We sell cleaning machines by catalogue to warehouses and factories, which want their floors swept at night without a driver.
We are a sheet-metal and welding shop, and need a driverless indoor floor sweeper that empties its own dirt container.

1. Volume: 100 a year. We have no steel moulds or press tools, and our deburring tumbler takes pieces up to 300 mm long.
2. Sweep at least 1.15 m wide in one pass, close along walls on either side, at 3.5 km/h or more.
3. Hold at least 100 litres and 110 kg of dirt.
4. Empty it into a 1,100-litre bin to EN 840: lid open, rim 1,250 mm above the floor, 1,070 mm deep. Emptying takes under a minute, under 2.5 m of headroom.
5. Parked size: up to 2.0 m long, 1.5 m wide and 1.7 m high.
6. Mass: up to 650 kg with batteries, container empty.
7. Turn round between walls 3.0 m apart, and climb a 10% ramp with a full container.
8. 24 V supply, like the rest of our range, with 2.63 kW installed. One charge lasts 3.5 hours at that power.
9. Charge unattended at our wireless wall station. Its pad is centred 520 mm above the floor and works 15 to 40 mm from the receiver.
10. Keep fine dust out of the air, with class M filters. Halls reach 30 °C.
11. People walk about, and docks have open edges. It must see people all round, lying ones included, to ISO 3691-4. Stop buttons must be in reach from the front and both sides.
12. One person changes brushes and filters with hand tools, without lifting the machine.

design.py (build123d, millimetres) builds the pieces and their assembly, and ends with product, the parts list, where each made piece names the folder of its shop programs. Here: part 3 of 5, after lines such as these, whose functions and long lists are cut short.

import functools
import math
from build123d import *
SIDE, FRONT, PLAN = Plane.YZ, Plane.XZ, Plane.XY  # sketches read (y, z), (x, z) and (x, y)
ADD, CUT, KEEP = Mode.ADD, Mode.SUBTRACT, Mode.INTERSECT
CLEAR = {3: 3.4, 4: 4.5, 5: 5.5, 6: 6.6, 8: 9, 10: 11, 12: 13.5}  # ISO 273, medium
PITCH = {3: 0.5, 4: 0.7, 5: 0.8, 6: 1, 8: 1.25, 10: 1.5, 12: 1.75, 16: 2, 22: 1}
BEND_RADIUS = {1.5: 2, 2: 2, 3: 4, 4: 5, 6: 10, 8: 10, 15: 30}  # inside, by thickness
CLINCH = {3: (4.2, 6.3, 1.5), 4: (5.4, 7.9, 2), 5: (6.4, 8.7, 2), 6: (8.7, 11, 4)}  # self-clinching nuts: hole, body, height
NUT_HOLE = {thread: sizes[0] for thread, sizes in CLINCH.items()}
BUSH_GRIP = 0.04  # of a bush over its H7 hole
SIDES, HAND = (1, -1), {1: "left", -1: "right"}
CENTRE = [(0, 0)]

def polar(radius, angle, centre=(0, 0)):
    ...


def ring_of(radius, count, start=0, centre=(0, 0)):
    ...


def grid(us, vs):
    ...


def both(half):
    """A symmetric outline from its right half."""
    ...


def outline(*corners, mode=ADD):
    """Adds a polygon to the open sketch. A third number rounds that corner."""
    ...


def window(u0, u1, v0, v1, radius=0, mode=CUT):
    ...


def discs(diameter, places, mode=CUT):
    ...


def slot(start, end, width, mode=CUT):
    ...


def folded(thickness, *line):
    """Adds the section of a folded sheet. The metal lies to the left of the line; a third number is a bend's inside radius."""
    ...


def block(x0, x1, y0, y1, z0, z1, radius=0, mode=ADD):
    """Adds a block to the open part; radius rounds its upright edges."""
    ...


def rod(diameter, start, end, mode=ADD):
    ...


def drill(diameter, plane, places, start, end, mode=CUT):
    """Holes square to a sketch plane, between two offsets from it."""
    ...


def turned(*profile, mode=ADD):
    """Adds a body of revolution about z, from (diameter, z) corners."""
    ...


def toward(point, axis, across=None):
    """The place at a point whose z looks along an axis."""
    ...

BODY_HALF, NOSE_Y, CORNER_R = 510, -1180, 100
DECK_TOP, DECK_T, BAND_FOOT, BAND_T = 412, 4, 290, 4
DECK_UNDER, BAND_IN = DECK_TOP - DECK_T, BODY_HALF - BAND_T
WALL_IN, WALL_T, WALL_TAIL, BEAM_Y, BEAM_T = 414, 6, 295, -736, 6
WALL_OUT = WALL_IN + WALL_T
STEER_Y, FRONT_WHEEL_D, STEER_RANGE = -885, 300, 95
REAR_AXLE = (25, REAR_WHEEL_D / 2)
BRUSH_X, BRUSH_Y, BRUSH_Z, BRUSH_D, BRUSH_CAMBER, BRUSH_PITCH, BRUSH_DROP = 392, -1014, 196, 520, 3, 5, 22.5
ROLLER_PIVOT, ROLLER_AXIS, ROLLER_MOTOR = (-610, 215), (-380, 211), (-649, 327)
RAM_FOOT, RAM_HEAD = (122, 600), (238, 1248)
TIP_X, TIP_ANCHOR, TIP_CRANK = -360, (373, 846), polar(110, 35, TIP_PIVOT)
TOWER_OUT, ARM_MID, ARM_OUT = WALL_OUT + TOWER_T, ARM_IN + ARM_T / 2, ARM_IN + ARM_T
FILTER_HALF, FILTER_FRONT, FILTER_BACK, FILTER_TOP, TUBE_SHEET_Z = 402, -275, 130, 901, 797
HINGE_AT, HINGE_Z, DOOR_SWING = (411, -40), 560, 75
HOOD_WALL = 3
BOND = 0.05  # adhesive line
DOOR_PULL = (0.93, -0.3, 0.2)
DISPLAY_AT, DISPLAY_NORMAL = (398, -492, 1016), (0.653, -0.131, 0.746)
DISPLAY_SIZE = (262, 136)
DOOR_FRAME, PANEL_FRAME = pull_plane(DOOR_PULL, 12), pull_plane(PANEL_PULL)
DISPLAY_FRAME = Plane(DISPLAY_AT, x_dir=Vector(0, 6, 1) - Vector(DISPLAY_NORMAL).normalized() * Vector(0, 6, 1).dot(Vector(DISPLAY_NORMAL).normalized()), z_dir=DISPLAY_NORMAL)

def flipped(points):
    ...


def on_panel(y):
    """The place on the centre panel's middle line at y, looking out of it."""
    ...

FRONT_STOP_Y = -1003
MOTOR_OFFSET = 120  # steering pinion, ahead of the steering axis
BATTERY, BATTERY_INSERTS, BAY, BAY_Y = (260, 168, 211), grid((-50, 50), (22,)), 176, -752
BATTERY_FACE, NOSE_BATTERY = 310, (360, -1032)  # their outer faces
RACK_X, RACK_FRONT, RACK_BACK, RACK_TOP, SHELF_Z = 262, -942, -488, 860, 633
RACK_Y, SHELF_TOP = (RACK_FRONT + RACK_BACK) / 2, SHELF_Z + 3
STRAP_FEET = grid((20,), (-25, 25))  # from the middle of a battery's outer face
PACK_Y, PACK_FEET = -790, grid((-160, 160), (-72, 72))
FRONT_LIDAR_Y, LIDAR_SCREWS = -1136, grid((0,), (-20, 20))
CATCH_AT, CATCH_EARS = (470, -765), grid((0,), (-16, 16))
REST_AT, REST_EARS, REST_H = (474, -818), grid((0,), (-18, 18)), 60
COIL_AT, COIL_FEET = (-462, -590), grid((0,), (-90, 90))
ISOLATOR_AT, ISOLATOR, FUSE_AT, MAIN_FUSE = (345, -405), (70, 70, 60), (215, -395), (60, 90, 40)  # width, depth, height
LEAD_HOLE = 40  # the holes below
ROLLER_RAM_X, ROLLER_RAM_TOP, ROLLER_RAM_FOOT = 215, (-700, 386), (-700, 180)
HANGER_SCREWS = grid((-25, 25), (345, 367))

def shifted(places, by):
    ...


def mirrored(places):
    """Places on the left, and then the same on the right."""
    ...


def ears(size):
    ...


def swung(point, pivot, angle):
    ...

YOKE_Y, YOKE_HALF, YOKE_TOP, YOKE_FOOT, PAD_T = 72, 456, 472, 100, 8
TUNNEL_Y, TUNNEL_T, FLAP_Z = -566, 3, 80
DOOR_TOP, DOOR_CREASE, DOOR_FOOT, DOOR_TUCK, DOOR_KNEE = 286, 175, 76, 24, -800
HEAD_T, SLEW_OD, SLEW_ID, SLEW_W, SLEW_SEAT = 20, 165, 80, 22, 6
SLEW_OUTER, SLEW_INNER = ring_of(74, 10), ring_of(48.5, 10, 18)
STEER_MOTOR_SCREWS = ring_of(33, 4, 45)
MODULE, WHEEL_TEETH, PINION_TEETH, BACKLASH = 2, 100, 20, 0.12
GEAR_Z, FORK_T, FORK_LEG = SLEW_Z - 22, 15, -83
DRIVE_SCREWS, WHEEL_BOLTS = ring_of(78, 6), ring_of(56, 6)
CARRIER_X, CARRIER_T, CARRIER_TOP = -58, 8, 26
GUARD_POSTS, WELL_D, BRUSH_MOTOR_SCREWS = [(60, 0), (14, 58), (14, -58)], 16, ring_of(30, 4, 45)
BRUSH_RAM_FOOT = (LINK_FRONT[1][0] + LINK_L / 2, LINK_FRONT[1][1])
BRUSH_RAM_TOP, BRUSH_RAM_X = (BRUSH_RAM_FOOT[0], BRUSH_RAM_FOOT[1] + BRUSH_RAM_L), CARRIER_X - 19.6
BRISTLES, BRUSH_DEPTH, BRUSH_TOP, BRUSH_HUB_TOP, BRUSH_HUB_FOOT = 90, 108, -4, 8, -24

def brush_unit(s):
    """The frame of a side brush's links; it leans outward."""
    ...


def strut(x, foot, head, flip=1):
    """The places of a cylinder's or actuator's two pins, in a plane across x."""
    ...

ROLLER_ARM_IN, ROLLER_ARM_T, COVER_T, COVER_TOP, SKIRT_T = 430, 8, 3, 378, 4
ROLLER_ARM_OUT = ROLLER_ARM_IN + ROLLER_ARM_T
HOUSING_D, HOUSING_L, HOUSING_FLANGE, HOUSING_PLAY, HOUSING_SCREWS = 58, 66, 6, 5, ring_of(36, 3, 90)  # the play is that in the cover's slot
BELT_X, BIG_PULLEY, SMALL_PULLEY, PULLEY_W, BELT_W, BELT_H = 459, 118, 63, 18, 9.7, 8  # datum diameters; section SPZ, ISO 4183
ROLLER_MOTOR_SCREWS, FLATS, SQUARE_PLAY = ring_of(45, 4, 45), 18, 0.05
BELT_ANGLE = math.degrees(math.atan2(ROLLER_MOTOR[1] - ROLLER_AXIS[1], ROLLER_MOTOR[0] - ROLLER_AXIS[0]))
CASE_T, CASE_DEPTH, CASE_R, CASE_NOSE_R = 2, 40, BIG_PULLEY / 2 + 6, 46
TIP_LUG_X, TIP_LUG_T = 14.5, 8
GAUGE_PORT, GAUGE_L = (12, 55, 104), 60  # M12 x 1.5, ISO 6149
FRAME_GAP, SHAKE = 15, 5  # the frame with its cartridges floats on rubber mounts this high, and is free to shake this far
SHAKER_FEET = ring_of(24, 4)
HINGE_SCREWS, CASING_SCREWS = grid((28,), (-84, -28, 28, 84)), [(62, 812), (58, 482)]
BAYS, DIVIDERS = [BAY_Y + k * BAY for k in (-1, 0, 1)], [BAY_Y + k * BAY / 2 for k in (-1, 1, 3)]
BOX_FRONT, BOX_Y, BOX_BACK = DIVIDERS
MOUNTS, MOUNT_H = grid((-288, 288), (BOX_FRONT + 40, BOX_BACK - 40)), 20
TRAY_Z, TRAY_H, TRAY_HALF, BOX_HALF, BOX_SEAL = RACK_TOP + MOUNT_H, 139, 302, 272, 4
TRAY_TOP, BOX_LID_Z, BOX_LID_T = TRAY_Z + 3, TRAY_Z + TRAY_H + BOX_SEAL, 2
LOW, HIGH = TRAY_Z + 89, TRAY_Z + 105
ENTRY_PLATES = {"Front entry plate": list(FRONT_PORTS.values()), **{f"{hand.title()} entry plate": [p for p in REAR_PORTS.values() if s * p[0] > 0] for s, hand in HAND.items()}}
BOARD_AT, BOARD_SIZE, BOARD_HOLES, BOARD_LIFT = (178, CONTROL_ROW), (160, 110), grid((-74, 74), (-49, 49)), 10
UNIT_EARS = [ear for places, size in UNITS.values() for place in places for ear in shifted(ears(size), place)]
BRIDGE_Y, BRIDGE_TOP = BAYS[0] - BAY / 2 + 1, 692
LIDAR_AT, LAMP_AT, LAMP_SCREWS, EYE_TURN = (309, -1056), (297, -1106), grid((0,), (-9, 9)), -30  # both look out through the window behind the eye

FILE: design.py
def make_rack_top():
    with BuildPart() as top:
        with BuildSketch(PLAN):
            window(5 - BATTERY_FACE, BATTERY_FACE - 5, BOX_FRONT - 1, BOX_BACK + 1, mode=ADD)
            for s, y in grid(SIDES, BAYS[1:]):
                window(s * 20, s * (BATTERY_FACE - 45), y - 70, y + 70, 20)
            discs(CLEAR[6], MOUNTS)
        extrude(amount=-3)
    return top.part


def make_battery_strap():
    """Holds one battery, by the two inserts in its outer face."""
    with BuildPart() as strap:
        with BuildSketch(FRONT):
            folded(2, (0, 36), (0, 0), (32, 0))
        extrude(amount=64, both=True)
        drill(CLEAR[6], SIDE, BATTERY_INSERTS, 0, 2)
        drill(CLEAR[6], PLAN, STRAP_FEET, 0, 2)
    return strap.part


BATTERY_SOCKETS, SOCKET_L = (60, 170), 16


def make_battery():
    """The foot of its outer face is the origin."""
    long, wide, high = BATTERY
    with BuildPart() as battery:
        block(-long, 0, -wide / 2, wide / 2, 0, high, 8)
        block(-18, 0, -45, 45, 100, 130, mode=CUT)  # grip
        drill(6, SIDE, BATTERY_INSERTS, -12, 0)
        for z in BATTERY_SOCKETS:
            block(-1, SOCKET_L, -19, 19, z - 10, z + 10)
    return battery.part


def make_isolator():
    with BuildPart() as isolator:
        add(box_unit(ISOLATOR, ribbed=False))
        face = ISOLATOR[0] / 2
        rod(40, (face, 0, 28), (face + 8, 0, 28))
        block(face + 8, face + 26, -22, 22, 23, 33, 3)  # handle
    return isolator.part


def entry_outline(ports, grow, mode=ADD):
    """The wall's opening for a cable entry plate, or an outline so much larger."""
    reach = 10 + grow
    window(min(p[0] for p in ports) - reach, max(p[0] for p in ports) + reach, LOW - TRAY_Z - reach, HIGH - TRAY_Z + reach, 6 + grow, mode)


def make_electronics_tray():
    with BuildPart() as tray:
        with BuildSketch(SIDE):
            folded(3, (BOX_FRONT, TRAY_H), (BOX_FRONT, 0), (BOX_BACK, 0), (BOX_BACK, TRAY_H))
        extrude(amount=TRAY_HALF, both=True)
        for y, ports in zip((BOX_FRONT, BOX_BACK, BOX_BACK), ENTRY_PLATES.values()):
            with BuildSketch(FRONT.offset(-y)):
                entry_outline(ports, 0)
            extrude(amount=4, both=True, mode=CUT)
        drill(CLEAR[6], PLAN, MOUNTS, 0, 3)
        drill(NUT_HOLE[4], PLAN, UNIT_EARS, 0, 3)
        drill(NUT_HOLE[3], PLAN, shifted(BOARD_HOLES, BOARD_AT), 0, 3)
    return tray.part


def entry_plate(name):
    """It snaps into the tray's wall from outside. The wall's outer face is y = 0."""
    ports, out = ENTRY_PLATES[name], 1 if name.startswith("Front") else -1
    with BuildPart() as plate:
        for level, deep, grow in ((0, 4, 4), (-3, 3, 0), (-5, 2, 1)):
            with BuildSketch(FRONT.offset(out * level)):
                entry_outline(ports, grow)
                for x, z, d in ports:
                    discs(d, [(x, z - TRAY_Z)])
            extrude(amount=out * deep)
    return plate.part


VENT_Z, MAT_SIZE, MAT_T = 65, (130, 124), 10
BOX_FAN_W, BOX_FAN_T, BOX_FAN_PLUG, BOX_FAN_SCREWS = 120, 25, 68, grid((-52.5, 52.5), (-52.5, 52.5))  # a 120 fan has its holes 105 apart


def make_tray_end():
    """Welded into the tray all round. The fan blows in through the left one, and the air leaves through the right one."""
    half, bend = BOX_BACK - BOX_Y - 3, BEND_RADIUS[3]
    with BuildPart() as end:
        with BuildSketch(SIDE):
            outline(*both([(half, 0, bend), (half, TRAY_H - 3)]))
            for y in range(-48, 49, 12):
                slot((y, VENT_Z - 35), (y, VENT_Z + 35), 8)
            discs(NUT_HOLE[4], shifted(BOX_FAN_SCREWS, (0, VENT_Z)))
        extrude(amount=1.5, both=True)
    return end.part


def make_electronics_cover():
    """It stands on four posts, which set the squeeze of its gasket, and leaves sideways under the centre panel with one door open."""
    with BuildPart() as cover:
        with BuildSketch(SIDE):
            folded(BOX_LID_T, (BOX_FRONT - 6, -14), (BOX_FRONT - 6, 0), (BOX_BACK + 6, 0), (BOX_BACK + 6, -14))
        extrude(amount=TRAY_HALF, both=True)
        drill(CLEAR[6], PLAN, MOUNTS, 0, BOX_LID_T)
    return cover.part


def make_cover_gasket():
    with BuildPart() as gasket:
        with BuildSketch(PLAN):
            for reach, mode in ((5, ADD), (-5, CUT)):
                window(-BOX_HALF - 1.5 - reach, BOX_HALF + 1.5 + reach, BOX_FRONT + 1.5 - reach, BOX_BACK - 1.5 + reach, 2, mode)
        extrude(amount=-6)  # the walls' edges squeeze it to BOX_SEAL
    return gasket.part


def make_vent_mat():
    """Open-cell foam over the slots of the right tray end, which keeps the dust out while the fan stands."""
    with BuildPart() as mat:
        with BuildSketch(PLAN):
            RectangleRounded(*MAT_SIZE, 6)
        extrude(amount=MAT_T)
    return mat.part


def make_box_fan():
    """It draws through a filter mat of its own, behind its grille."""
    half, face = BOX_FAN_W / 2, BOX_FAN_T + MAT_T
    with BuildPart() as fan:
        block(-half, half, -half, half, 0, face, 5)
        drill(BOX_FAN_W - 6, PLAN, CENTRE, 0, face - 2)
        for x in range(-42, 43, 12):  # grille
            block(x - 4, x + 4, -40, 40, face - 2, face, mode=CUT)
        rod(44, (0, 0, 2), (0, 0, face - 2))  # motor
        drill(CLEAR[4], PLAN, BOX_FAN_SCREWS, 0, BOX_FAN_T)
        drill(9, PLAN, BOX_FAN_SCREWS, BOX_FAN_T, face)
        rod(10, (half - 1, LOW - TRAY_TOP - VENT_Z, face - 8), (BOX_FAN_PLUG, LOW - TRAY_TOP - VENT_Z, face - 8))  # plug
    return fan.part


def box_unit(size, ribbed=True):
    """A controller or the like on a base plate with two ears, and its terminal strip on top."""
    wide, deep, high = size
    with BuildPart() as unit:
        block(-min(wide / 2, 14), min(wide / 2, 14), -deep / 2 - 13, deep / 2 + 13, 0, 3, 4)
        block(-wide / 2, wide / 2, -deep / 2, deep / 2, 0, high - 8, 3)
        block(4 - wide / 2, wide / 2 - 4, -10, 10, high - 8, high)
        if ribbed:
            for y in range(18, int(deep / 2) - 4, 9):
                for way in SIDES:
                    block(-wide / 2, wide / 2, way * y - 2, way * y + 2, high - 14, high - 8, mode=CUT)
        drill(CLEAR[4], PLAN, ears(size), 0, 3)
    return unit.part


def make_io_board():
    with BuildPart() as board:
        with BuildSketch(PLAN):
            Rectangle(*BOARD_SIZE)
            discs(3.2, BOARD_HOLES)
        extrude(amount=1.6)
    return board.part


def by_eye(places, middle):
    """Places under a unit that stands behind the left eye."""
    return [swung(p, middle, EYE_TURN) for p in shifted(places, middle)]


def make_sensor_bridge():
    """Closes the front bay, and carries the lidars and lamps behind the eyes."""
    half = BATTERY_FACE + 35
    with BuildPart() as bridge:
        with BuildSketch(SIDE):
            folded(3, (-1140, BRIDGE_TOP - 3), (BRIDGE_Y - 3, BRIDGE_TOP - 3), (BRIDGE_Y - 3, SHELF_TOP))
        extrude(amount=half, both=True)
        with BuildSketch(PLAN.offset(SHELF_TOP)):
            outline(*both([(half, BRIDGE_Y), (half, -1055, 20), (288, -1138, 15), (258, -1138, 15), (225, BRIDGE_Y - 25, 20)]))
        extrude(amount=BRIDGE_TOP - SHELF_TOP, mode=KEEP)
        drill(CLEAR[4], PLAN, mirrored(by_eye(LIDAR_SCREWS, LIDAR_AT) + by_eye(LAMP_SCREWS, LAMP_AT)), BRIDGE_TOP - 3, BRIDGE_TOP)
    return bridge.part


SEAT_HALF, SEAT_W, SEAT_T, SEAT_PLAY = 54, 44, 3, 0.4


def stop_seat():
    """The plane of the seat's top, just under the centre panel at the front stop button."""
    return Plane(PANEL_FRAME.location * on_panel(FRONT_STOP_Y) * Pos(0, 0, -HOOD_WALL - SEAT_PLAY))


def make_stop_seat():
    """The button's nut clamps the centre panel to it, so that a blow on the button goes through the two arches into the rack."""
    with BuildPart() as seat:
        with BuildSketch(PLAN):
            RectangleRounded(2 * SEAT_HALF, SEAT_W, 3)
            discs(24, CENTRE)
        extrude(amount=-SEAT_T)
    return seat.part


def make_stop_arch():
    """Spans the front bay, from the sensor bridge to the rack's top."""
    front, back = (tuple(stop_seat().from_local_coords((0, way * SEAT_W / 2, -SEAT_T)))[1:] for way in (-1, 1))
    with BuildPart() as arch:
        with BuildSketch(SIDE):
            outline(front, (BRIDGE_Y - 25, 930, 100), (BRIDGE_Y - 25, BRIDGE_TOP), (BRIDGE_Y - 5, BRIDGE_TOP), (BRIDGE_Y - 5, 952, 10), (BOX_FRONT - 20, RACK_TOP), (BOX_FRONT + 18, RACK_TOP),
                    (BOX_FRONT + 18, RACK_TOP + 6, 3), (BOX_FRONT - 10, RACK_TOP + 18, 40), back)
        extrude(amount=SEAT_T / 2, both=True)
    return arch.part


def make_eye_lamp():
    with BuildPart() as lamp:
        block(-12, 10, -15, 15, 0, 38, 4)
        with BuildSketch(SIDE.offset(10)):
            slot((-6, 31), (6, 31), 10, ADD)  # lens
        extrude(amount=4)
        rod(10, (-12, 0, 12), (-20, 0, 12))  # plug
        drill(4, PLAN, LAMP_SCREWS, 0, 9)
    return lamp.part


def make_lidar():
    with BuildPart() as lidar:
        block(-32, 32, -32, 32, 0, 38, 14)
        with Locations((0, 0, 38)):
            Sphere(24)
        drill(4, PLAN, LIDAR_SCREWS, 0, 9)
        rod(14, (-31, 0, 16), (-44, 0, 16))
    return lidar.part

# Five safety scanners see all round, under the 200 of a lying person (ISO 3691-4). One hangs under the nose, and one stands at each rear corner, behind the hopper's back
SCANNER_SCREWS, SCAN_HEIGHT, SCAN_Z, SCANNER_PLUG = grid((0,), (-26, 26)), 62, 180, 52
HANGER_Z, HANGER_T, SCANNER_Y = SCAN_Z + SCAN_HEIGHT, 4, -1130
REAR_SCANNER_AT, SCANNER_SHELF_Z, SCANNER_SHELF_T = (438, 345), SCAN_Z - SCAN_HEIGHT, 6
# One hangs behind each side brush and looks out under the lower door, along the flank that the brush head and the rear tyre hide from the others
FLANK_SCANNER_AT, FLANK_SCANNER_Z = (440, -648), DOOR_FOOT - 12 + SCAN_HEIGHT
BRACKET_SCREWS = grid((FLANK_SCANNER_AT[1] - 20, FLANK_SCANNER_AT[1] + 20), (160,))
# A drop sensor watches each wheel's track: three look 730 to 880 ahead of the front wheel, and the machine stops in 350; two look 540 behind the rear wheels, for reversing at a creep
DROP_DIP, DROP_SCREWS = 24, grid((-12, 12), (0,))
FRONT_DROPS, REAR_DROP_AT = [((96, -1128), -50), ((-96, -1128), -130), ((52, -1133), -95)], (500, 218)  # place, and the way that it looks


def make_scanner():
    """Its field is 275 degrees wide; the plug lies in the rest."""
    with BuildPart() as scanner:
        block(-40, 40, -40, 40, 0, 46, 12)
        turned((0, 46), (66, 46), (78, 76), (78, 82), (0, 82))
        rod(14, (-39, 0, 22), (-SCANNER_PLUG, 0, 22))
        drill(4, PLAN, SCANNER_SCREWS, 0, 10)
    return scanner.part


def make_scanner_hanger():
    back = NOSE_Y + BAND_T
    with BuildPart() as hanger:
        with BuildSketch(SIDE):
            folded(HANGER_T, (back, 380), (back, HANGER_Z), (SCANNER_Y + 40, HANGER_Z))
        extrude(amount=120, both=True)
        with BuildSketch(PLAN.offset(HANGER_Z)):
            outline(*both([(36, back), (36, back + 20, 5), (116, back + 20, 8), (116, SCANNER_Y + 24, 8), (30, SCANNER_Y + 40, 8)]))
        extrude(amount=150, mode=KEEP)
        drill(6, FRONT, HANGER_SCREWS, -back, -back - HANGER_T)
        feet = [swung(p, place, turn) for place, turn in FRONT_DROPS for p in shifted(DROP_SCREWS, place)]
        drill(CLEAR[4], PLAN, feet + [(across, SCANNER_Y) for _, across in SCANNER_SCREWS], HANGER_Z, HANGER_Z + HANGER_T)
    return hanger.part


def make_scanner_shelf():
    """The left one. It is welded along the side wall's tail and to the axle yoke, and carries a drop sensor behind the tyre."""
    (x, y), (drop_x, drop_y) = REAR_SCANNER_AT, REAR_DROP_AT
    with BuildPart() as shelf:
        with BuildSketch(PLAN):
            outline((WALL_OUT, YOKE_Y + WALL_T), (YOKE_HALF - 16, YOKE_Y + WALL_T), (YOKE_HALF - 4, drop_y - 26, 15), (drop_x + 12, drop_y - 22, 8), (drop_x + 12, drop_y + 22, 8), (x + 36, y - 60, 30),
                    (x + 36, y + 30, 12), (x - 36, y + 30, 12), (x - 36, y - 30, 8), (WALL_OUT, WALL_TAIL + 5, 8))
            discs(CLEAR[4], [(x + across, y) for _, across in SCANNER_SCREWS] + [(drop_x, drop_y + along) for along, _ in DROP_SCREWS])
        extrude(amount=SCANNER_SHELF_T / 2, both=True)
    return shelf.part


def make_scanner_bracket():
    """The left one, about its scanner's middle."""
    wall = WALL_OUT - FLANK_SCANNER_AT[0]
    with BuildPart() as bracket:
        with BuildSketch(FRONT):
            folded(HANGER_T, (wall, BRACKET_SCREWS[0][1] + 12), (wall, FLANK_SCANNER_Z), (24, FLANK_SCANNER_Z))
        extrude(amount=36, both=True)
        drill(CLEAR[4], PLAN, SCANNER_SCREWS, FLANK_SCANNER_Z, FLANK_SCANNER_Z + HANGER_T)
        drill(CLEAR[6], SIDE, shifted(BRACKET_SCREWS, (-FLANK_SCANNER_AT[1], 0)), wall, wall + HANGER_T)
    return bracket.part


def make_drop_sensor():
    with BuildPart() as sensor:
        block(-22, 22, -12, 12, 0, 40, 4)
        rod(16, (14, 0, 30), (14 + polar(16, -DROP_DIP)[0], 0, 30 + polar(16, -DROP_DIP)[1]))  # lens
        rod(10, (-12, 0, 40), (-12, 0, 48))  # plug
        drill(4, PLAN, DROP_SCREWS, 0, 10)
    return sensor.part


def band_unit():
    """A flank sensor or the sounder. Its flange is bonded behind a hole in the band."""
    with BuildPart() as unit:
        turned((0, 2), (28, 2), (28, 0), (40, 0), (40, -4), (30, -4), (30, -34), (0, -34))
        rod(10, (0, 13, -26), (0, 22, -26))  # plug
    return unit.part


def make_charging_coil():
    with BuildPart() as coil:
        block(-26, 14, -110, 110, 0, 5, 5)
        with BuildSketch(SIDE.offset(-36)):
            window(-120, 120, 2, 218, 30, ADD)
        extrude(amount=24)
        block(-13, 20, -50, 50, 60, 170)
        drill(CLEAR[6], PLAN, COIL_FEET, 0, 5)
    return coil.part


def make_display():
    wide, high = DISPLAY_SIZE[0] / 2, DISPLAY_SIZE[1] / 2
    with BuildPart() as display:
        block(-wide - 12, wide + 12, -high - 10, high + 10, -4, 0, 6)
        block(-wide + 10, wide - 10, -high + 8, high - 8, -24, -4, 6)
    return display.part


GASKET_OUT, GASKET_IN, GASKET_R, GASKET_T = (DISPLAY_SIZE[0] + 24, DISPLAY_SIZE[1] + 20), (DISPLAY_SIZE[0] + 2, DISPLAY_SIZE[1] + 2), 6, 3


def make_display_gasket():  # foam tape that bonds on both faces; it is drawn flat against the slightly curved door
    with BuildPart() as gasket:
        with BuildSketch(PLAN):
            RectangleRounded(*GASKET_OUT, GASKET_R)
            RectangleRounded(*GASKET_IN, GASKET_R, mode=CUT)
        extrude(amount=GASKET_T)
    return gasket.part


def make_blanking_plate():
    with BuildPart() as blank:
        with BuildSketch(PLAN):
            RectangleRounded(DISPLAY_SIZE[0] + 24, DISPLAY_SIZE[1] + 20, 6)
        extrude(amount=-3)
    return blank.part


def make_stop_button():
    with BuildPart() as button:
        turned((0, -16), (22, -16), (22, 15), (30, 17), (30, 24), (25, 28), (0, 29))
        block(-15, 15, -15, 15, 0, 9, 3)
    return button.part


def make_key_switch():
    with BuildPart() as switch:
        turned((0, -16), (22, -16), (22, 0), (29, 0), (29, 10), (18, 13), (0, 13))
        block(-11, 11, -1.2, 1.2, 13, 38)
    return switch.part


def make_contact_block():
    with BuildPart() as contacts:
        turned((22, 0), (30, 0), (30, -15), (0, -15), (0, -14), (22, -14))
        block(-15, 15, -12, 12, -46, -15, 2)
    return contacts.part


HINGE_HALF, DOOR_IN, FLANK_IN = 105, 417, 508  # the door's two flats, on its inside
STIFFENER_T, STIFFENER_HALF, WING_SCREWS = 6, 78, grid((-26, -56), (-55, 55))  # about the hinge


def make_hinge_leaf():
    """The fixed leaf, about the hinge's axis; its rib stops the door."""
    wall = FILTER_HALF - HINGE_AT[0]
    with BuildPart() as leaf:
        block(wall, wall + 3, -12, HINGE_SCREWS[0][0] - HINGE_AT[1] + 12, -HINGE_HALF, HINGE_HALF)
        for s in SIDES:
            block(wall, 0, -4, 4, *sorted((s * 60, s * HINGE_HALF)))
            rod(11, (0, 0, s * 60), (0, 0, s * HINGE_HALF))
        rod(6, (0, 0, -60), (0, 0, 60))
        with BuildSketch(PLAN.offset(-50)):
            face = DOOR_IN - BOND - HINGE_AT[0]
            outline((wall, 6.2), swung((face, 3), (0, 0), DOOR_SWING), swung((face, -9), (0, 0), DOOR_SWING), (8, 13), (wall, 13))
        extrude(amount=100)
        drill(CLEAR[6], SIDE, shifted(HINGE_SCREWS, (-HINGE_AT[1], 0)), wall, wall + 3)
    return leaf.part


def make_hinge_wing():
    """Cranked, to lie on the inside of the door's stiffener."""
    face = DOOR_IN - BOND - HINGE_AT[0]
    seat = face - STIFFENER_T
    with BuildPart() as wing:
        rod(11, (0, 0, -59.8), (0, 0, 59.8))
        block(face - 3, face, -12, 0, -59.8, 59.8)
        block(seat - 3, face, -12, -7, -59.8, 59.8)
        block(seat - 3, seat, -66, -12, -STIFFENER_HALF, STIFFENER_HALF)
        rod(6.1, (0, 0, -60), (0, 0, 60), CUT)
        drill(CLEAR[5], SIDE, WING_SCREWS, seat - 3, seat)
    return wing.part


def make_door_stiffener():
    """About the hinge's axis. It is bonded to both flats of the door, and carries it from the hinge to its flank, where the shell is deep."""
    near, far = (x - BOND - HINGE_AT[0] for x in (DOOR_IN, FLANK_IN))
    with BuildPart() as stiffener:
        with BuildSketch(PLAN):
            folded(STIFFENER_T, (far, -430), (far, -345), (near, -110), (near, -12.5))
        extrude(amount=STIFFENER_HALF, both=True)
        drill(5, SIDE, WING_SCREWS, near - STIFFENER_T, near)
    return stiffener.part


STRIKE_X = 506 - BOND


def make_door_catch():
    with BuildPart() as catch:
        block(-12, 20, -26, 26, 0, 4, 3)
        block(10, 20, -26, 26, 0, 110)
        block(10, STRIKE_X - CATCH_AT[0], -26, 26, 84, 110)
        drill(CLEAR[4], PLAN, CATCH_EARS, 0, 4)
    return catch.part


def make_strike_plate():
    with BuildPart() as strike:
        block(0, 2, -26, 26, 82, 112)
    return strike.part


def make_door_rest():
    """The closing door's shoe runs up its ramp, which lifts a door that has sagged by up to 5 and then carries its front end."""
    with BuildPart() as rest:
        with BuildSketch(FRONT):
            outline((-14, 0), (14, 0), (14, REST_H - 22), (26, REST_H - 10), (26, REST_H - 6, 2), (6, REST_H, 20), (-14, REST_H, 2))
            window(-9, 9, 9, REST_H - 7, 4)
        extrude(amount=10, both=True)
        block(-14, 14, -25, 25, 0, 4, 4)
        drill(CLEAR[4], PLAN, REST_EARS, 0, 4)
    return rest.part


def make_door_shoe():
    """Bonded to the flat of the door's flank."""
    back = FLANK_IN - 3 * BOND - REST_AT[0]
    with BuildPart() as shoe:
        with BuildSketch(FRONT):
            folded(3, (-10, REST_H), (back, REST_H), (back, REST_H + 42))
        extrude(amount=20, both=True)
    return shoe.part


# ---------------------------------------------------------------- Standard parts
HEADS = {"ISO4762": {3: (5.5, 3), 4: (7, 4), 5: (8.5, 5), 6: (10, 6), 8: (13, 8), 10: (16, 10)}, "ISO7380": {3: (5.7, 1.65), 4: (7.6, 2.2), 5: (9.5, 2.75), 6: (10.5, 3.3), 8: (14, 4.4), 10: (17.5, 5.5)},
         "ISO4017": {6: (10, 4), 8: (13, 5.3), 10: (16, 6.4), 12: (18, 7.5)}, "TAPPING": {4.2: (8, 3.1)}}


@functools.cache
def screw(name):
    """By its standard name, such as ISO4762 M6x12. The head bears on z = 0."""
    standard, size = name.split()
    d, length = map(float, size.lstrip("M").split("x"))
    with BuildPart() as part:
        turned((0, -length), (0.85 * d, -length), (d, 0.075 * d - length), (d, 0), (0, 0))
        if standard in HEADS:
            wide, high = HEADS[standard][d]
            if standard == "ISO4017":
                with BuildSketch(PLAN):
                    RegularPolygon(wide / 2, 6, major_radius=False)
                extrude(amount=high)
            else:
                shape = ((1, 0.9), (0.9, 1)) if standard == "ISO4762" else ((1, 0.15), (0.9, 0.45), (0.7, 0.78), (0.5, 1))
                turned((0, 0), (wide, 0), *((wide * f, high * g) for f, g in shape), (0, high))
                with BuildSketch(PLAN.offset(high)):
                    RegularPolygon(d * (0.4 if standard == "ISO4762" else 0.3), 6, major_radius=False)
                extrude(amount=-high / 2, mode=CUT)
    return part.part


def ring(bore, outside, length):
    with BuildPart() as part:
        turned((bore, 0), (outside, 0), (outside, length), (bore, length))
    return part.part


def bearing_ring(face, bore, outside, width):
    """The inner or outer ring of a sealed ball bearing, by the diameter of its seat. The row of balls goes with the inner ring."""
    part = (2 * bore + outside) / 3 + (0.2 if face == outside else 0)
    with BuildPart() as race:
        turned((face, 0), (part, 0), (part, width / 4), (part + width / 2, width / 2), (part, 3 * width / 4), (part, width), (face, width))
    return race.part


def make_deck_grommet():
    with BuildPart() as grommet:
        bore, lip = LEAD_HOLE - 8, LEAD_HOLE + 3
        turned((bore, -2), (LEAD_HOLE, -2), (lip - 1, 0), (LEAD_HOLE, 0), (LEAD_HOLE, DECK_T), (lip, DECK_T), (lip, DECK_T + 2), (bore, DECK_T + 2))
    return grommet.part


def make_cable_gland():
    with BuildPart() as gland:
        with BuildSketch(PLAN):
            RegularPolygon(13 / 2, 6, major_radius=False)
        extrude(amount=11)
        turned((0, -8), (10, -8), (10, 11), (12.6, 11), (12, 15), (8, 18), (0, 18))
        drill(5.4, PLAN, [(0, 0)], -8, 18)
    return gland.part


HEXAGONS = {"ISO7040 M8": (13, 6.8, 9.2), "ISO7040 M12": (18, 10.8, 14.4), "ISO4035 M10": (16, 5, 5), "ISO4035 M16": (24, 8, 8)}  # across the flats, their height, and the height in all


@functools.cache
def nut(name):
    """By its standard name, such as CLINCH M6. It bears on z = 0."""
    d = int(name.split("M")[-1])
    with BuildPart() as part:
        if name in HEXAGONS:
            wide, flats, high = HEXAGONS[name]
            with BuildSketch(PLAN):
                RegularPolygon(wide / 2, 6, major_radius=False)
            extrude(amount=flats)
            rod(0.9 * wide, (0, 0, 0), (0, 0, high))
            drill(d, PLAN, [(0, 0)], 0, high)
        else:
            shank, body, high = CLINCH[d]
            turned((d, -0.9), (shank, -0.9), (shank, 0), (body, 0), (body, high), (d, high))
    return part.part


def grooved_pin(diameter, length):
    """ISO 8740. The ridges of its three grooves bite into the hole; they are spread evenly round it."""
    with BuildPart() as pin:
        turned((0, 0), (diameter - 1, 0), (diameter + 0.06, 1), (diameter + 0.06, length - 1), (diameter - 1, length), (0, length))
    return pin.part


CLIP_WIRE, CLIP_Z = 1.5, BAND_T + 1


def make_cheek_pin():
    """Its head bears on z = 0."""
    with BuildPart() as pin:
        turned((0, -2), (10, -2), (10, 0), (6, 0), (6, 29), (5, 30), (0, 30))
        rod(CLIP_WIRE + 0.1, (0, -4, CLIP_Z), (0, 4, CLIP_Z), CUT)
    return pin.part


def make_pin_clip():
    """Its straight leg lies along y, through the pin; the other grips the pin's side."""
    grip = 3 + CLIP_WIRE / 2
    with BuildPart() as clip:
        with BuildLine() as wire:
            FilletPolyline((0, 14), (0, -38), (10, -38), (10, -26), (grip, -10), (grip, 6), (8, 13), radius=4)
        with BuildSketch(FRONT.offset(-14)):
            Circle(CLIP_WIRE / 2)
        sweep(path=wire.line)
    return clip.part


def flanged_bush(bore, outside, length, flange, flange_t):
    """The flange bears on z = 0."""
    with BuildPart() as bush:
        turned((bore + 0.06, flange_t), (flange, flange_t), (flange, 0), (outside + BUSH_GRIP, 0), (outside + BUSH_GRIP, flange_t - length), (bore + 0.06, flange_t - length))
    return bush.part


SHOULDER_SCREWS = {10: (8, 13, 16, 7), 16: (12, 18, 24, 11), 20: (16, 22, 30, 8)}  # by shoulder: thread and its length, head and its height


def shoulder_screw(diameter, length):
    """ISO 7379. The shoulder seats on z = 0."""
    thread, thread_l, head, head_h = SHOULDER_SCREWS[diameter]
    with BuildPart() as part:
        turned((0, -thread_l), (thread, -thread_l), (thread, 0), (diameter - 0.03, 0), (diameter - 0.03, length), (head, length), (head, length + head_h), (0, length + head_h))
        with BuildSketch(PLAN.offset(length + head_h)):
            RegularPolygon(diameter / 4, 6, major_radius=False)
        extrude(amount=-4, mode=CUT)
    return part.part


def star_knob(stud):
    with BuildPart() as knob:
        turned((0, -stud), (6, -stud), (6, 0), (14, 0), (14, 10), (32, 12), (32, 18), (27, 20), (0, 20))
        drill(9, PLAN, ring_of(17, 7), 9, 20)
    return knob.part


def make_rubber_mount():
    with BuildPart() as mount:
        turned((6, 0), (25, 0), (25, MOUNT_H), (6, MOUNT_H), (6, MOUNT_H - 8), (0, MOUNT_H - 8), (0, 9), (6, 9))
    return mount.part


BOARD_POST, GUARD_POST, LID_POST = (3, 5.5, BOARD_LIFT, 6, 7), (6, 10, CASE_DEPTH, 8, 12), (6, 10, BOX_LID_Z - TRAY_TOP, 10, 12)  # thread, across the flats, length, stud, depth of the hole


def standoff(thread, flats, length, stud, depth):
    with BuildPart() as part:
        with BuildSketch(PLAN):
            RegularPolygon(flats / 2, 6, major_radius=False)
        extrude(amount=length)
        rod(thread, (0, 0, 0), (0, 0, -stud))
        rod(thread, (0, 0, length), (0, 0, length - depth), CUT)
    return part.part


def cap_washer(bolt):
    """ISO 7093."""
    return ring(*{6: (6.4, 18, 1.6), 8: (8.4, 24, 2), 10: (10.5, 30, 2.5)}[bolt])


# ---------------------------------------------------------------- Parts list
STEEL, FINE, C45, ALU, ALU_SHEET = "mild steel S235", "structural steel S355", "steel C45", "aluminium 6061-T6", "aluminium 5052-H32"
GREY, GREEN, ZINC, BLACK, RUBBER = "#3f4450 paint", "#a6c41f plastic", "zinc steel", "#1c1c1e paint", "black rubber"
MADE = {  # name: count, material, finish
    "Deck": (1, STEEL, GREY), "Front plate": (1, STEEL, GREY), "Left band": (1, STEEL, GREY), "Right band": (1, STEEL, GREY), "Cross beam": (1, STEEL, GREY),
    "Deck rib": (2, STEEL, GREY), "Side wall": (2, FINE, GREY), "Tunnel front": (1, STEEL, GREY), "Throat plate": (1, STEEL, GREY), "Actuator lug": (1, STEEL, GREY),
    "Brush bracket": (2, STEEL, GREY), "Bulkhead": (1, STEEL, GREY), "Post": (2, STEEL, GREY), "Post foot": (2, STEEL, GREY), "Filter casing": (1, STEEL, GREY),
    "Filter back": (1, STEEL, GREY), "Tube sheet": (1, STEEL, GREY), "Filter rim": (1, STEEL, GREY), "Scanner shelf": (2, STEEL, GREY), "Lashing lug": (2, STEEL, GREY),
    "Left lower door": (1, STEEL, GREY), "Right lower door": (1, STEEL, GREY), "Front pane": (1, "acrylic", "#343946 plastic"), "Mouth seal": (1, "foam", RUBBER),
    "Steering head": (1, ALU, "aluminium"), "Steering gear": (1, C45, "blackened steel"), "Steering pinion": (1, C45, "blackened steel"), "Fork": (1, FINE, BLACK),
    "Stub axle": (2, C45, ZINC), "Rear hub": (2, C45, "blackened steel"),
    "Brush guard": (2, "ABS", "#3f4450 plastic"), "Brush carrier": (2, STEEL, GREY), "Brush link": (4, STEEL, ZINC),
    "Cross shaft": (1, C45, ZINC), "Roller crank": (1, STEEL, ZINC), "Idler arm": (1, STEEL, ZINC), "Drive arm": (1, STEEL, ZINC), "Bearing housing": (2, ALU, "aluminium"),
    "Idler hub": (1, C45, ZINC), "Drive hub": (1, C45, ZINC), "Roller pulley": (1, ALU, "aluminium"), "Motor pulley": (1, C45, ZINC), "Clamp plate": (1, STEEL, ZINC),
    "Belt guard": (1, STEEL, BLACK), "Belt skid": (1, STEEL, BLACK),
    "Roller cover": (2, STEEL, GREY), "Side skirt": (2, "rubber NR", RUBBER), "Skirt strip": (2, STEEL, BLACK), "Flap": (2, "rubber NR", RUBBER), "Flap strip": (2, STEEL, BLACK),
    "Tower": (2, FINE, GREY), "Top bar": (1, STEEL, GREY), "Buffer rod": (1, STEEL, GREY), "Buffer": (2, "rubber EPDM", RUBBER), "Service prop": (2, FINE, GREY),
    "Tower boss": (2, FINE, GREY), "Pivot pin": (4, C45, "blackened steel"), "Fork pin": (2, C45, "blackened steel"), "Tip pin": (2, C45, "blackened steel"),
    "Lift arm": (2, FINE, GREY), "Cross tube": (3, FINE, GREY), "Anchor lug": (2, FINE, GREY),
    "Hopper pan": (1, STEEL, GREY), "Hopper roof": (1, STEEL, GREY), "Hopper side": (2, STEEL, GREY), "Hopper tube": (1, FINE, GREY), "Hopper boss": (2, FINE, GREY), "Tip crank": (2, FINE, GREY),
    "Shaker frame": (1, STEEL, ZINC), "Lid gasket": (1, "foam", RUBBER), "Filter lid": (1, ALU_SHEET, GREY), "Hood stay": (1, FINE, GREY),
    "Rack wall": (2, STEEL, GREY), "Rack top": (1, STEEL, GREY), "Battery shelf": (1, STEEL, GREY), "Battery strap": (8, STEEL, ZINC), "Electronics tray": (1, ALU_SHEET, "aluminium"), "Electronics cover": (1, ALU_SHEET, "aluminium"),
    "Tray end": (2, ALU_SHEET, "aluminium"),
    "IO board": (1, "FR4", "green plastic"), "Sensor bridge": (1, STEEL, GREY), "Stop seat": (1, STEEL, GREY), "Stop arch": (2, STEEL, GREY), "Panel rib": (2, "ABS", "black plastic"),
    "Left hood door": (1, "ABS", GREEN), "Right hood door": (1, "ABS", GREEN), "Centre panel": (1, "ABS", GREEN), "Rear cover": (1, "ABS", GREEN),
    "Left eye": (1, "PC", "#26343f plastic"), "Right eye": (1, "PC", "#26343f plastic"), "Chin block": (1, "PA12", "black plastic"), "Crown block": (1, "PA12", "black plastic"),
    "Blanking plate": (1, "ABS", "#8f9296 plastic"), "Display gasket": (2, "foam", RUBBER), "Cheek plate": (2, FINE, GREY), "Dust chute": (1, STEEL, GREY),
    "Front chute": (1, STEEL, GREY), "Baffle": (1, STEEL, GREY), "Axle yoke": (1, FINE, GREY), "Axle pad": (2, FINE, GREY), "Tower strip": (2, STEEL, GREY), "Scanner hanger": (1, STEEL, BLACK), "Brush hub": (2, ALU, "aluminium"),
    "Rack brace": (2, STEEL, GREY), "Rack divider": (3, STEEL, GREY), "Rack spine": (2, STEEL, GREY), "Vent mat": (1, "foam", RUBBER), "Door stiffener": (2, ALU_SHEET, "aluminium"),
    "Door rest": (2, "PA12", "black plastic"), "Door shoe": (2, ALU_SHEET, "aluminium"), "Scanner bracket": (2, STEEL, BLACK), "Pivot plate": (2, FINE, GREY),
}


def tapped(diameter, places, top, bottom, male=False, pitch=None):
    return [{"male": male, "d": diameter, "pitch": pitch or PITCH[diameter], "from": [*p, top], "to": [*p, bottom]} for p in places]


def standoff_row(sizes, *more):
    thread, _, length, stud, depth = sizes
    return f"hexagon standoff M{thread} x {length}, male and female", *more, tapped(thread, CENTRE, 0, -stud, True) + tapped(thread, CENTRE, length, length - depth)


WHEEL_DRIVE = "planetary gear motor for a wheel, brushless 24 V 900 W, 40:1, with spring brake and safety encoder"
STEER_DRIVE = "planetary gear motor, brushless 24 V 200 W, 30:1, with absolute encoder"
BRUSH_DRIVE = "planetary gear motor, brushless 24 V 150 W, 32:1"
ROLLER_DRIVE = "planetary gear motor, brushless 24 V 750 W, 4:1, 750 rpm"
ACTUATOR = "electric linear actuator 24 V, 1000 N, 15 mm/s, stroke 50, self-locking, with end switches, 10k position potentiometer and a slotted eye"
LIFT_CYLINDER, TIP_CYLINDER = (f"hydraulic cylinder {size}, 180 bar, with load-holding valve, position sensor and adjustable rod end" for size in ("40/25 x 350", "40/20 x 190"))
SLEWING_RING, FAN, HINGE = "bolted crossed roller bearing 80 x 165 x 22, static 50.9 kN", "radial fan with its brushless motor, 24 V 250 W", "stop hinge 210 long, opens 75 degrees"
WHEEL_BEARING, ROLLER_BEARING = "ball bearing 6205 2RS, 25 x 52 x 15", "ball bearing 6204 2RS, 20 x 47 x 14"
STEER_SHAFT, BRUSH_SHAFT, ROLLER_SHAFT = (20, 37, 16, 23.5, 5, 18, 6), (25, CARRIER_TOP - BRUSH_HUB_TOP, 20, 31.5, 6, 25, 8), (20, ROLLER_ARM_T + HOUSING_FLANGE, 16, 23.5, 5, 20, 6)
shaft_thread = lambda shaft: tapped(shaft[6], CENTRE, -shaft[1] - shaft[3], 2.2 * shaft[6] - shaft[1] - shaft[3])
KNOBS = {"Star knob": (6, 10), "Lid knob": (8, 16), "Prop knob": (2, 20)}  # count, length of the stud
SCANNER = ("safety laser scanner 24 V 4 W, 275 degrees, PL d", "aluminium", BLACK, 670, tapped(4, SCANNER_SCREWS, 0, 10))
BOUGHT = {  # name: count, what is ordered, material, finish, grams, threads
    "Slewing outer ring": (1, SLEWING_RING, "steel", "steel", 1479), "Slewing inner ring": (1, SLEWING_RING, "steel", "steel", 1121, tapped(5, SLEW_INNER, 0, SLEW_W)),
    "Steering motor": (1, STEER_DRIVE, "aluminium", BLACK, 3100, tapped(6, STEER_MOTOR_SCREWS, 0, 16)), "Steering motor shaft": (1, STEER_DRIVE, "steel", "steel", 200, shaft_thread(STEER_SHAFT)),
    "Wheel drive": (1, WHEEL_DRIVE, "steel", BLACK, 11500, tapped(8, DRIVE_SCREWS, FORK_LEG, FORK_LEG + 14)), "Wheel drive hub": (1, WHEEL_DRIVE, "steel", BLACK, 2500, tapped(10, WHEEL_BOLTS, 24, 9)),
    "Front rim": (1, "drive wheel 300 x 76, solid rubber on steel", "steel", BLACK, 3400), "Front tyre": (1, "drive wheel 300 x 76, solid rubber on steel", "rubber", RUBBER, 3100),
    "Rear rim": (2, "wheel 305 x 80, solid rubber on steel", "steel", "#55524f paint", 2400), "Rear tyre": (2, "wheel 305 x 80, solid rubber on steel", "rubber", RUBBER, 3700),
    "Wheel bearing inner ring": (4, WHEEL_BEARING, "steel", "steel", 40), "Wheel bearing outer ring": (4, WHEEL_BEARING, "steel", "steel", 90), "Wheel spacer": (2, "spacer sleeve 25.2 x 32 x 35", "steel", ZINC, 84),
    "Brush motor": (2, BRUSH_DRIVE, "aluminium", BLACK, 2400, tapped(6, BRUSH_MOTOR_SCREWS, 0, 16)), "Brush motor shaft": (2, BRUSH_DRIVE, "steel", "steel", 220, shaft_thread(BRUSH_SHAFT)),
    "Side brush": (2, "side brush 520, polypropylene bristles, for three M6 on 70", "PP", "#232427 plastic", 1550), "Roller": (1, "roller brush 300 x 800, six chevron rows of polypropylene", "PP", "#232427 plastic", 5200),
    "Brush actuator": (2, ACTUATOR, "aluminium", "aluminium", 760), "Brush actuator rod": (2, ACTUATOR, "stainless steel", "stainless steel", 140),
    "Roller actuator": (1, ACTUATOR, "aluminium", "aluminium", 760), "Roller actuator rod": (1, ACTUATOR, "stainless steel", "stainless steel", 140),
    "Link bush": (8, "wrapped composite bush 10 x 12 x 9", "bronze", "bronze", 3), "Actuator spacer": (2, "spacer sleeve 10.2 x 16 x 10", "steel", ZINC, 9),
    "Shaft bush": (2, "flanged composite bush 25 x 28 x 11.5", "bronze", "bronze", 16), "Shaft spacer": (2, "spacer of shim rings 25.2 x 35, DIN 988, stacked to suit the frame, 8.3 nominal", "steel", ZINC, 30),
    "Roller bearing inner ring": (4, ROLLER_BEARING, "steel", "steel", 32), "Roller bearing outer ring": (4, ROLLER_BEARING, "steel", "steel", 75), "Hub spacer": (2, "spacer sleeve 20.2 x 26 x 44", "steel", ZINC, 73),
    "Roller motor": (1, ROLLER_DRIVE, "aluminium", BLACK, 4300, tapped(6, ROLLER_MOTOR_SCREWS, 0, 10)), "Roller motor shaft": (1, ROLLER_DRIVE, "steel", "steel", 150, shaft_thread(ROLLER_SHAFT)),
    "Belt": (1, "cogged V-belt XPZ 9.7 x 8, 875 long", "rubber", RUBBER, 55), "Guard post": (3, *standoff_row(GUARD_POST, "steel", ZINC, 24)),
    "Pinion key": (1, "parallel key DIN6885 A 5 x 5 x 18", "steel", "steel", 3), "Brush key": (2, "parallel key DIN6885 A 6 x 6 x 25", "steel", "steel", 7),
    "Motor key": (1, "parallel key DIN6885 A 5 x 5 x 20", "steel", "steel", 4), "Pulley key": (1, "parallel key DIN6885 A 6 x 6 x 18", "steel", "steel", 5),
    "Drive pin": (4, "grooved pin 8 x 24, ISO 8740", "steel", "steel", 9), "Crank pin": (1, "grooved pin 6 x 50, ISO 8740", "steel", "steel", 11), "Top stud": (2, "ROD M5x30"),
    "Cheek pin": (1, "clevis pin 6 x 30, cross-drilled", "steel", "blackened steel", 8), "Pin clip": (1, "spring clip for a 6 mm pin, wire 1.5", "spring steel", "blackened steel", 1.5),
    **{name: (count, f"star knob 32 with stud M6 x {stud}", "PA6", "black plastic", 12, tapped(6, CENTRE, 0, -stud, True)) for name, (count, stud) in KNOBS.items()},
    "Tower dowel": (4, "grooved pin 8 x 16, ISO 8740", "steel", "steel", 6), "Thrust ring": (4, "thrust washer 20.2 x 30 x 3", "bronze", "bronze", 10),
    "Lift cylinder": (2, LIFT_CYLINDER, "steel", GREY, 3900), "Lift rod": (2, LIFT_CYLINDER, "steel", GREY, 2700), "Tip cylinder": (1, TIP_CYLINDER, "steel", GREY, 2100), "Tip rod": (1, TIP_CYLINDER, "steel", "chrome", 1030),
    "Pivot bush": (4, "flanged composite bush 20 x 23 x 11.5", "bronze", "bronze", 13), "Long foot spacer": (2, "spacer sleeve 20.2 x 28 x 37", "steel", BLACK, 86), "Short foot spacer": (2, "spacer sleeve 20.2 x 28 x 3", "steel", BLACK, 7),
    "Power pack": (1, "hydraulic power pack 24 V 800 W, 120 bar, 3 l/min, with two directional valves and a self-levelling valve", "aluminium", "aluminium", 11000,
                   [{"male": False, "d": 12, "pitch": 1.5, "from": list(GAUGE_PORT), "to": list(Vector(GAUGE_PORT) - (0, 14, 0))}]),
    "Pressure sensor": (1, "pressure sensor 24 V, 160 bar, two channels, PL d, M12 x 1.5", "stainless steel", "stainless steel", 110, tapped(12, CENTRE, 0, -12, True, 1.5)),
    "Tilt sensor": (1, "inclination sensor 24 V 1 W, two axes, 0.1 degree, PL d", "aluminium", "aluminium", 80),
    "Cartridge": (8, "filter cartridge 150 x 260, class M, 0.8 m2 of polyester between soft end caps", "rubber", "white plastic", 500), "Shaker motor": (1, "vibration motor 24 V 40 W", "aluminium", BLACK, 1100, tapped(6, SHAKER_FEET, 0, 10)),
    "Fan housing": (1, FAN, "aluminium", "aluminium", 2900), "Fan impeller": (1, FAN, "aluminium", "aluminium", 450),
    "Battery": (8, "lithium iron phosphate battery 24 V 60 Ah, with protection board, thermistor and 40 A fuse", "ABS", "#2b2d31 plastic", 13750,
                [{"male": False, "d": 6, "pitch": 1, "from": [0, *p], "to": [-12, *p]} for p in BATTERY_INSERTS]),
    "Rubber mount": (4, "rubber buffer 25 x 20, M6 both ends", "rubber", RUBBER, 22, tapped(6, CENTRE, 0, 9) + tapped(6, CENTRE, MOUNT_H, MOUNT_H - 8)),
    "Deck grommet": (10, "rubber grommet for a 40 mm hole, 40 x 32, 4 mm panel", "rubber", RUBBER, 6), "Cable gland": (1, "cable gland M10 x 1.5, for 4 to 6 mm", "PA6", "black plastic", 3, tapped(10, CENTRE, 0, -8, True)),
    "Shaker mount": (4, "rubber buffer 25 x 15, stud and hole M6", "rubber", RUBBER, 20, tapped(6, CENTRE, 0, -10, True) + tapped(6, CENTRE, FRAME_GAP, FRAME_GAP - 8)),
    "Lid spacer": (8, "spacer sleeve 6.4 x 10 x 4", "steel", ZINC, 1.5), "Frame gasket": (1, "self-adhesive foam sealing strip 16 x 20, 2.2 m long", "foam", RUBBER, 70),
    **{name: (1, f"cable entry plate with {2 * len({p[0] for p in ports})} membranes, IP65, for a 3 mm wall", "rubber", RUBBER, 2.5 * len(ports)) for name, ports in ENTRY_PLATES.items()},
    "Standoff": (4, *standoff_row(BOARD_POST, "brass", "brass", 2)), "Cover post": (4, *standoff_row(LID_POST, "steel", ZINC, 92)), "Cover gasket": (1, "self-adhesive foam sealing strip 10 x 6, 1.8 m long", "foam", RUBBER, 12),
    "Traction controller": (1, "motor controller 24 V 150 A for traction and steering, with safe torque off and brake output", "aluminium", "aluminium", 1100),
    "Roller controller": (1, "brushless motor controller 24 V 80 A", "aluminium", "aluminium", 650), "Main contactor": (2, "DC contactor 24 V 200 A, with mirror contact", "PA6", "black plastic", 420),
    "Main fuse": (1, "fuse 160 A in its holder, with ways of 50 A and 15 A", "PA6", "black plastic", 160), "Isolator": (1, "battery isolator switch 24 V 300 A, lockable", "PA6", "red plastic", 280),
    "Precharge unit": (1, "precharge relay 24 V with its resistor", "aluminium", "aluminium", 90), "Lid plug": (1, "plug and socket 24 V 16 A, 16 poles, keyed", "PA6", "black plastic", 110),
    "Fuse block": (1, "fuse block 24 V, seven ways, with return bar", "PA6", "black plastic", 320), "Converter": (1, "isolated DC-DC converter 24 V to 24 V, 240 W, with remote off", "aluminium", "aluminium", 380),
    "Navigation computer": (1, "fanless computer 24 V 45 W with inertial sensor", "aluminium", BLACK, 1100), "Safety controller": (1, "safety controller 24 V, PL d", "PC", "yellow plastic", 400),
    "Motor driver": (3, "brushless motor driver 24 V 20 A", "aluminium", "aluminium", 220), "Box fan": (1, "filter fan 120 x 120 x 25, 24 V 5 W, 170 m3/h, 65 Pa, with mat and grille", "aluminium", BLACK, 260),
    "Lidar": (3, "3D lidar 24 V 7 W", "aluminium", BLACK, 270, tapped(4, LIDAR_SCREWS, 0, 9)), "Front scanner": (1, *SCANNER), "Rear scanner": (2, *SCANNER), "Flank scanner": (2, *SCANNER),
    "Drop sensor": (5, "laser distance sensor 24 V 2 W", "aluminium", BLACK, 90, tapped(4, DROP_SCREWS, 0, 10)), "Flank sensor": (4, "ultrasonic safety sensor 24 V 1 W", "PC", "black plastic", 50),
    "Eye lamp": (2, "LED signal lamp 24 V 3 W, blue and amber", "aluminium", "aluminium", 60, tapped(4, LAMP_SCREWS, 0, 9)), "Sounder": (1, "warning sounder 24 V 2 W, 90 dB", "PC", "#55585f plastic", 45),
    "Charging coil": (1, "inductive charging receiver 24 V 40 A", "PC", "black plastic", 3000), "Display": (1, "touch display 11.6 inch, 24 V 10 W", "glass", "#8f9296 plastic", 850),
    "Stop button": (3, "emergency stop button 22 mm, mushroom head", "PA6", "#d81e1e plastic", 35, tapped(22, CENTRE, -3, -16, True)),
    "Key switch": (1, "key switch 22 mm", "zinc", "chrome", 55, tapped(22, CENTRE, -3, -16, True)), "Contact block": (4, "contact block 22 mm, two contacts, 24 V 3 A", "PA6", "black plastic", 25, tapped(22, CENTRE, 0, -14)),
    "Hinge leaf": (2, HINGE, "steel", BLACK, 520), "Hinge wing": (2, HINGE, "steel", BLACK, 380),
    "Door catch": (2, "magnetic door holder 150 N with coded safety switch", "PA6", "black plastic", 160), "Strike plate": (2, "strike plate 52 x 30", "steel", ZINC, 24),
}
CAP_WASHERS = {"Pinion washer": (1, 6), "Pulley washer": (1, 6), "Axle washer": (2, 10), "Brush washer": (2, 8), "Disc washer": (6, 6), "Arm washer": (2, 10), "Hub washer": (2, 8), "Fork pin washer": (2, 8), "Tip pin washer": (2, 8), "Hinge washer": (8, 6)}
BRIGHT = ("Hinge screw", "Hinge washer")
SHOULDERS = {"Link front pin": (4, 10, 10), "Link back pin": (4, 10, 10), "Brush rod pin": (2, 10, 20), "Brush actuator pin": (2, 10, 30), "Roller actuator pin": (2, 10, 20), "Foot pin": (2, 20, BODY_HALF - TOWER_OUT), "Prop pin": (2, 16, 12)}
SCREWS = {  # name: count, size. On turning and shaken pieces they are ordered with a threadlocking coat, which the size leaves unsaid
    "Foot screw": (4, "ISO7380 M6x12"), "Lashing screw": (2, "ISO4017 M8x20"), "Door screw": (4, "ISO7380 M6x10"), "Hanger screw": (4, "ISO7380 M6x10"), "Drop sensor screw": (10, "ISO7380 M4x12"), "Bracket screw": (4, "ISO7380 M6x10"),
    "Head screw": (6, "ISO4762 M8x20"), "Slewing screw": (10, "ISO4762 M5x25"), "Fork screw": (10, "ISO4762 M5x50"), "Steering motor screw": (4, "ISO4762 M6x30"), "Pinion screw": (1, "ISO4762 M6x12"),
    "Drive screw": (6, "ISO4762 M8x25"), "Front wheel bolt": (6, "ISO4017 M10x20"), "Axle screw": (8, "ISO4762 M8x35"), "Axle bolt": (2, "ISO4017 M10x20"), "Rear wheel bolt": (10, "ISO4017 M8x16"),
    "Brush motor screw": (8, "ISO4762 M6x16"), "Guard screw": (6, "ISO4762 M4x10"), "Brush screw": (2, "ISO4762 M8x16"), "Disc screw": (6, "ISO4762 M6x30"),
    "Arm screw": (2, "ISO4762 M10x20"), "Housing screw": (6, "ISO4762 M5x12"), "Hub screw": (2, "ISO7380 M8x16"), "Roller motor screw": (4, "ISO4017 M6x20"), "Pulley screw": (1, "ISO4762 M6x12"), "Belt guard screw": (3, "ISO7380 M6x10"),
    "Skirt screw": (8, "ISO7380 M6x14"), "Flap screw": (8, "ISO7380 M6x14"),
    "Tower screw": (8, "ISO4017 M12x35"), "Bar screw": (4, "ISO7380 M5x20"), "Rod screw": (2, "ISO7380 M8x25"), "Strip screw": (4, "ISO7380 M6x16"), "Boss screw": (8, "ISO4762 M8x25"),
    "Pivot screw": (4, "ISO7380 M10x50"), "Fork pin screw": (2, "ISO7380 M8x16"), "Tip pin screw": (2, "ISO7380 M8x16"), "Pack screw": (4, "ISO4762 M6x12"),
    "Frame screw": (4, "ISO7380 M6x10"), "Shaker screw": (4, "ISO7380 M6x12"), "Plug screw": (2, "ISO7380 M4x8"), "Fan screw": (3, "ISO7380 M6x10"), "Stay screw": (2, "ISO7380 M6x12"), "Cover screw": (4, "ISO7380 M5x8"),
    "Battery screw": (16, "ISO7380 M6x12"), "Rack screw": (4, "ISO4017 M6x12"), "Strap foot screw": (16, "ISO7380 M6x12"), "Mount screw": (4, "ISO7380 M6x10"), "Tray screw": (4, "ISO7380 M6x12"),
    "Unit screw": (26, "ISO7380 M4x8"), "Box fan screw": (4, "ISO4762 M4x30"), "Board screw": (4, "ISO7380 M3x6"), "Lamp screw": (4, "ISO7380 M4x10"), "Lidar screw": (6, "ISO7380 M4x10"), "Scanner screw": (10, "ISO7380 M4x12"), "Coil screw": (2, "ISO7380 M6x14"),
    "Catch screw": (4, "ISO7380 M4x8"), "Rest screw": (4, "ISO7380 M4x8"), "Isolator screw": (4, "ISO7380 M4x8"), "Hinge screw": (8, "ISO4017 M6x12"), "Wing screw": (8, "ISO7380 M5x8"), "Casing screw": (4, "ISO7380 M6x8"),
    "Chin screw": (2, "TAPPING 4.2x16"), "Crown screw": (2, "TAPPING 4.2x19"),
}
NUTS = {  # name: count, size, and the pieces that it is clinched into
    "Tower nut": (8, "ISO7040 M12"), "Axle nut": (8, "ISO7040 M8"), "Foot pin nut": (2, "ISO4035 M16"), "Gland nut": (1, "ISO4035 M10"),
    "Deck nut": (14, "CLINCH M6", "Deck"), "Foot nut": (4, "CLINCH M6", "Front plate"), "Door nut": (4, "CLINCH M6", "Left band", "Right band"), "Flap nut": (8, "CLINCH M6", "Tunnel front", "Throat plate"),
    "Skirt nut": (8, "CLINCH M6", "Roller cover"), "Hinge nut": (8, "CLINCH M6", "Filter casing"), "Casing nut": (4, "CLINCH M6", "Filter casing"), "Stay nut": (2, "CLINCH M6", "Filter casing"), "Frame nut": (4, "CLINCH M6", "Tube sheet"),
    "Lid nut": (8, "CLINCH M6", "Filter rim"), "Plug nut": (2, "CLINCH M4", "Filter lid"), "Fan nut": (3, "CLINCH M6", "Filter lid"), "Cover nut": (4, "CLINCH M5", "Filter lid"),
    "Strap nut": (12, "CLINCH M6", "Battery shelf"), "Unit nut": (26, "CLINCH M4", "Electronics tray"), "Board nut": (4, "CLINCH M3", "Electronics tray"), "Box fan nut": (4, "CLINCH M4"),
}
COUNT = {name: row[0] for table in (MADE, BOUGHT, CAP_WASHERS, SHOULDERS, SCREWS, NUTS) for name, row in table.items()}
LEFT, RIGHT, BEHIND, AHEAD, UP, DOWN = (1, 0, 0), (-1, 0, 0), (0, 1, 0), (0, -1, 0), (0, 0, 1), (0, 0, -1)


def every(*names):
    return [f"{name}-{k + 1}" for name in names for k in range(COUNT[name])]

def side(s, *names):
    """The copies on one side: the first half of each kind is on the left."""
    return [copy for name in names for copy in (every(name)[: COUNT[name] // 2] if s > 0 else every(name)[COUNT[name] // 2 :])]


def outward(s, x, y, z):
    """A place on the left or right side whose z looks away from the middle, and whose y looks up."""
    return toward((s * x, y, z), (s, 0, 0), (0, s, 0))


def inward(s, x, y, z):
    return outward(s, x, y, z) * Rot(180, 0, 0)


def facing(s):
    return Rot(0, 0, 90 - 90 * s)


def pattern(frame, places, z=0, turn=0):
    return [frame * Pos(u, v, z) * Rot(turn, 0, 0) for u, v in places]


def fastener(name):
    if name in NUTS:
        return nut(NUTS[name][1])
    return screw(SCREWS[name][1]) if name in SCREWS else shoulder_screw(*SHOULDERS[name][1:]) if name in SHOULDERS else cap_washer(CAP_WASHERS[name][1])


def key_in(shaft):
    _, shoulder, diameter, length, width, key_l, _ = shaft
    return Pos(diameter / 2 - 0.6 * width, 0, -shoulder - length / 2)


def shaft_end(shaft):
    return Pos(0, 0, -shaft[1] - shaft[3] - 0.5) * Rot(180, 0, 0)


ORIGIN, OVER = Location(), 180
STEER = Pos(0, STEER_Y, 0)
STEER_MOTOR = Pos(0, STEER_Y - MOTOR_OFFSET, DECK_UNDER)
PINION = STEER_MOTOR * Rot(0, 0, 180 / PINION_TEETH)
FRONT_WHEEL = outward(1, 0, STEER_Y, FRONT_WHEEL_D / 2)
ROLLER_MOTOR_AT = toward((-ROLLER_ARM_IN, *ROLLER_MOTOR), LEFT, (0, *polar(1, BELT_ANGLE)))
ROLLER_SHAFT_AT = toward((-ROLLER_ARM_IN, *ROLLER_MOTOR), LEFT, BEHIND)
MOTOR_PULLEY_AT = toward((-BELT_X, *ROLLER_MOTOR), RIGHT, BEHIND)
ROLLER_RAM = strut(ROLLER_RAM_X + 10, ROLLER_RAM_TOP, ROLLER_RAM_FOOT, -1)
GAUGE = Pos(0, PACK_Y, DECK_TOP) * toward(GAUGE_PORT, BEHIND)
TIP_STRUT = strut(TIP_X, TIP_ANCHOR, TIP_CRANK)
BOX_FAN, BOX_OUTLET = (outward(s, BOX_HALF + 3, BOX_Y, TRAY_TOP + VENT_Z) for s in SIDES)
LINK_X, TIP_PIN_X, FLAP_Y = CARRIER_X - 5, TIP_LUG_X + TIP_LUG_T / 2, TUNNEL_Y - TUNNEL_T
RIGHT_DOOR_FRAME = Plane((0, 0, 0), x_dir=Vector(DOOR_FRAME.x_dir.X, -DOOR_FRAME.x_dir.Y, -DOOR_FRAME.x_dir.Z), z_dir=flipped([DOOR_PULL])[0])
BLANK_FRAME = Plane(flipped([DISPLAY_AT])[0], x_dir=flipped([tuple(DISPLAY_FRAME.x_dir)])[0], z_dir=flipped([DISPLAY_NORMAL])[0])
BEHIND_DOOR = Pos(0, 0, -HOOD_WALL - 2.6)
rear_wheel = lambda s: outward(s, WALL_OUT, *REAR_AXLE)
roller_end = lambda s: outward(s, ROLLER_ARM_OUT, *ROLLER_AXIS)
brush_motor = lambda s: brush_unit(s) * Rot(BRUSH_PITCH, 0, 0) * Pos(0, 0, CARRIER_TOP)
brush_pin = lambda s, x, pin: brush_unit(s) * toward((s * x, *pin), (-s, 0, 0))
brush_ram = lambda s: [brush_unit(s) * place for place in strut(s * BRUSH_RAM_X, BRUSH_RAM_TOP, BRUSH_RAM_FOOT, -1)]
brush_disc = lambda s: brush_motor(s) * Pos(0, 0, -CARRIER_TOP)
lift_ram = lambda s: strut(s * ARM_MID, RAM_FOOT, RAM_HEAD)
fork_pin = lambda s: toward((s * (ARM_MID - 20), *RAM_HEAD), (-s, 0, 0))
hinge = lambda s: Pos(s * HINGE_AT[0], HINGE_AT[1], HINGE_Z) * Rot(0, 90 - 90 * s, 0)
catch = lambda s: Pos(s * CATCH_AT[0], CATCH_AT[1], DECK_TOP) * facing(s)
turned_on = lambda s, place, z, angle: Pos(s * place[0], place[1], z) * facing(s) * Rot(0, 0, s * angle)
door_rest = lambda s: turned_on(s, REST_AT, DECK_TOP, 0)
lamp = lambda s: turned_on(s, LAMP_AT, BRIDGE_TOP, EYE_TURN)
DROPS = [*(turned_on(1, place, HANGER_Z + HANGER_T, turn) for place, turn in FRONT_DROPS), *(turned_on(s, REAR_DROP_AT, SCANNER_SHELF_Z, 90) for s in SIDES)]
LIDARS = [*(turned_on(s, LIDAR_AT, BRIDGE_TOP, EYE_TURN) for s in SIDES), Pos(0, FRONT_LIDAR_Y, DECK_TOP)]
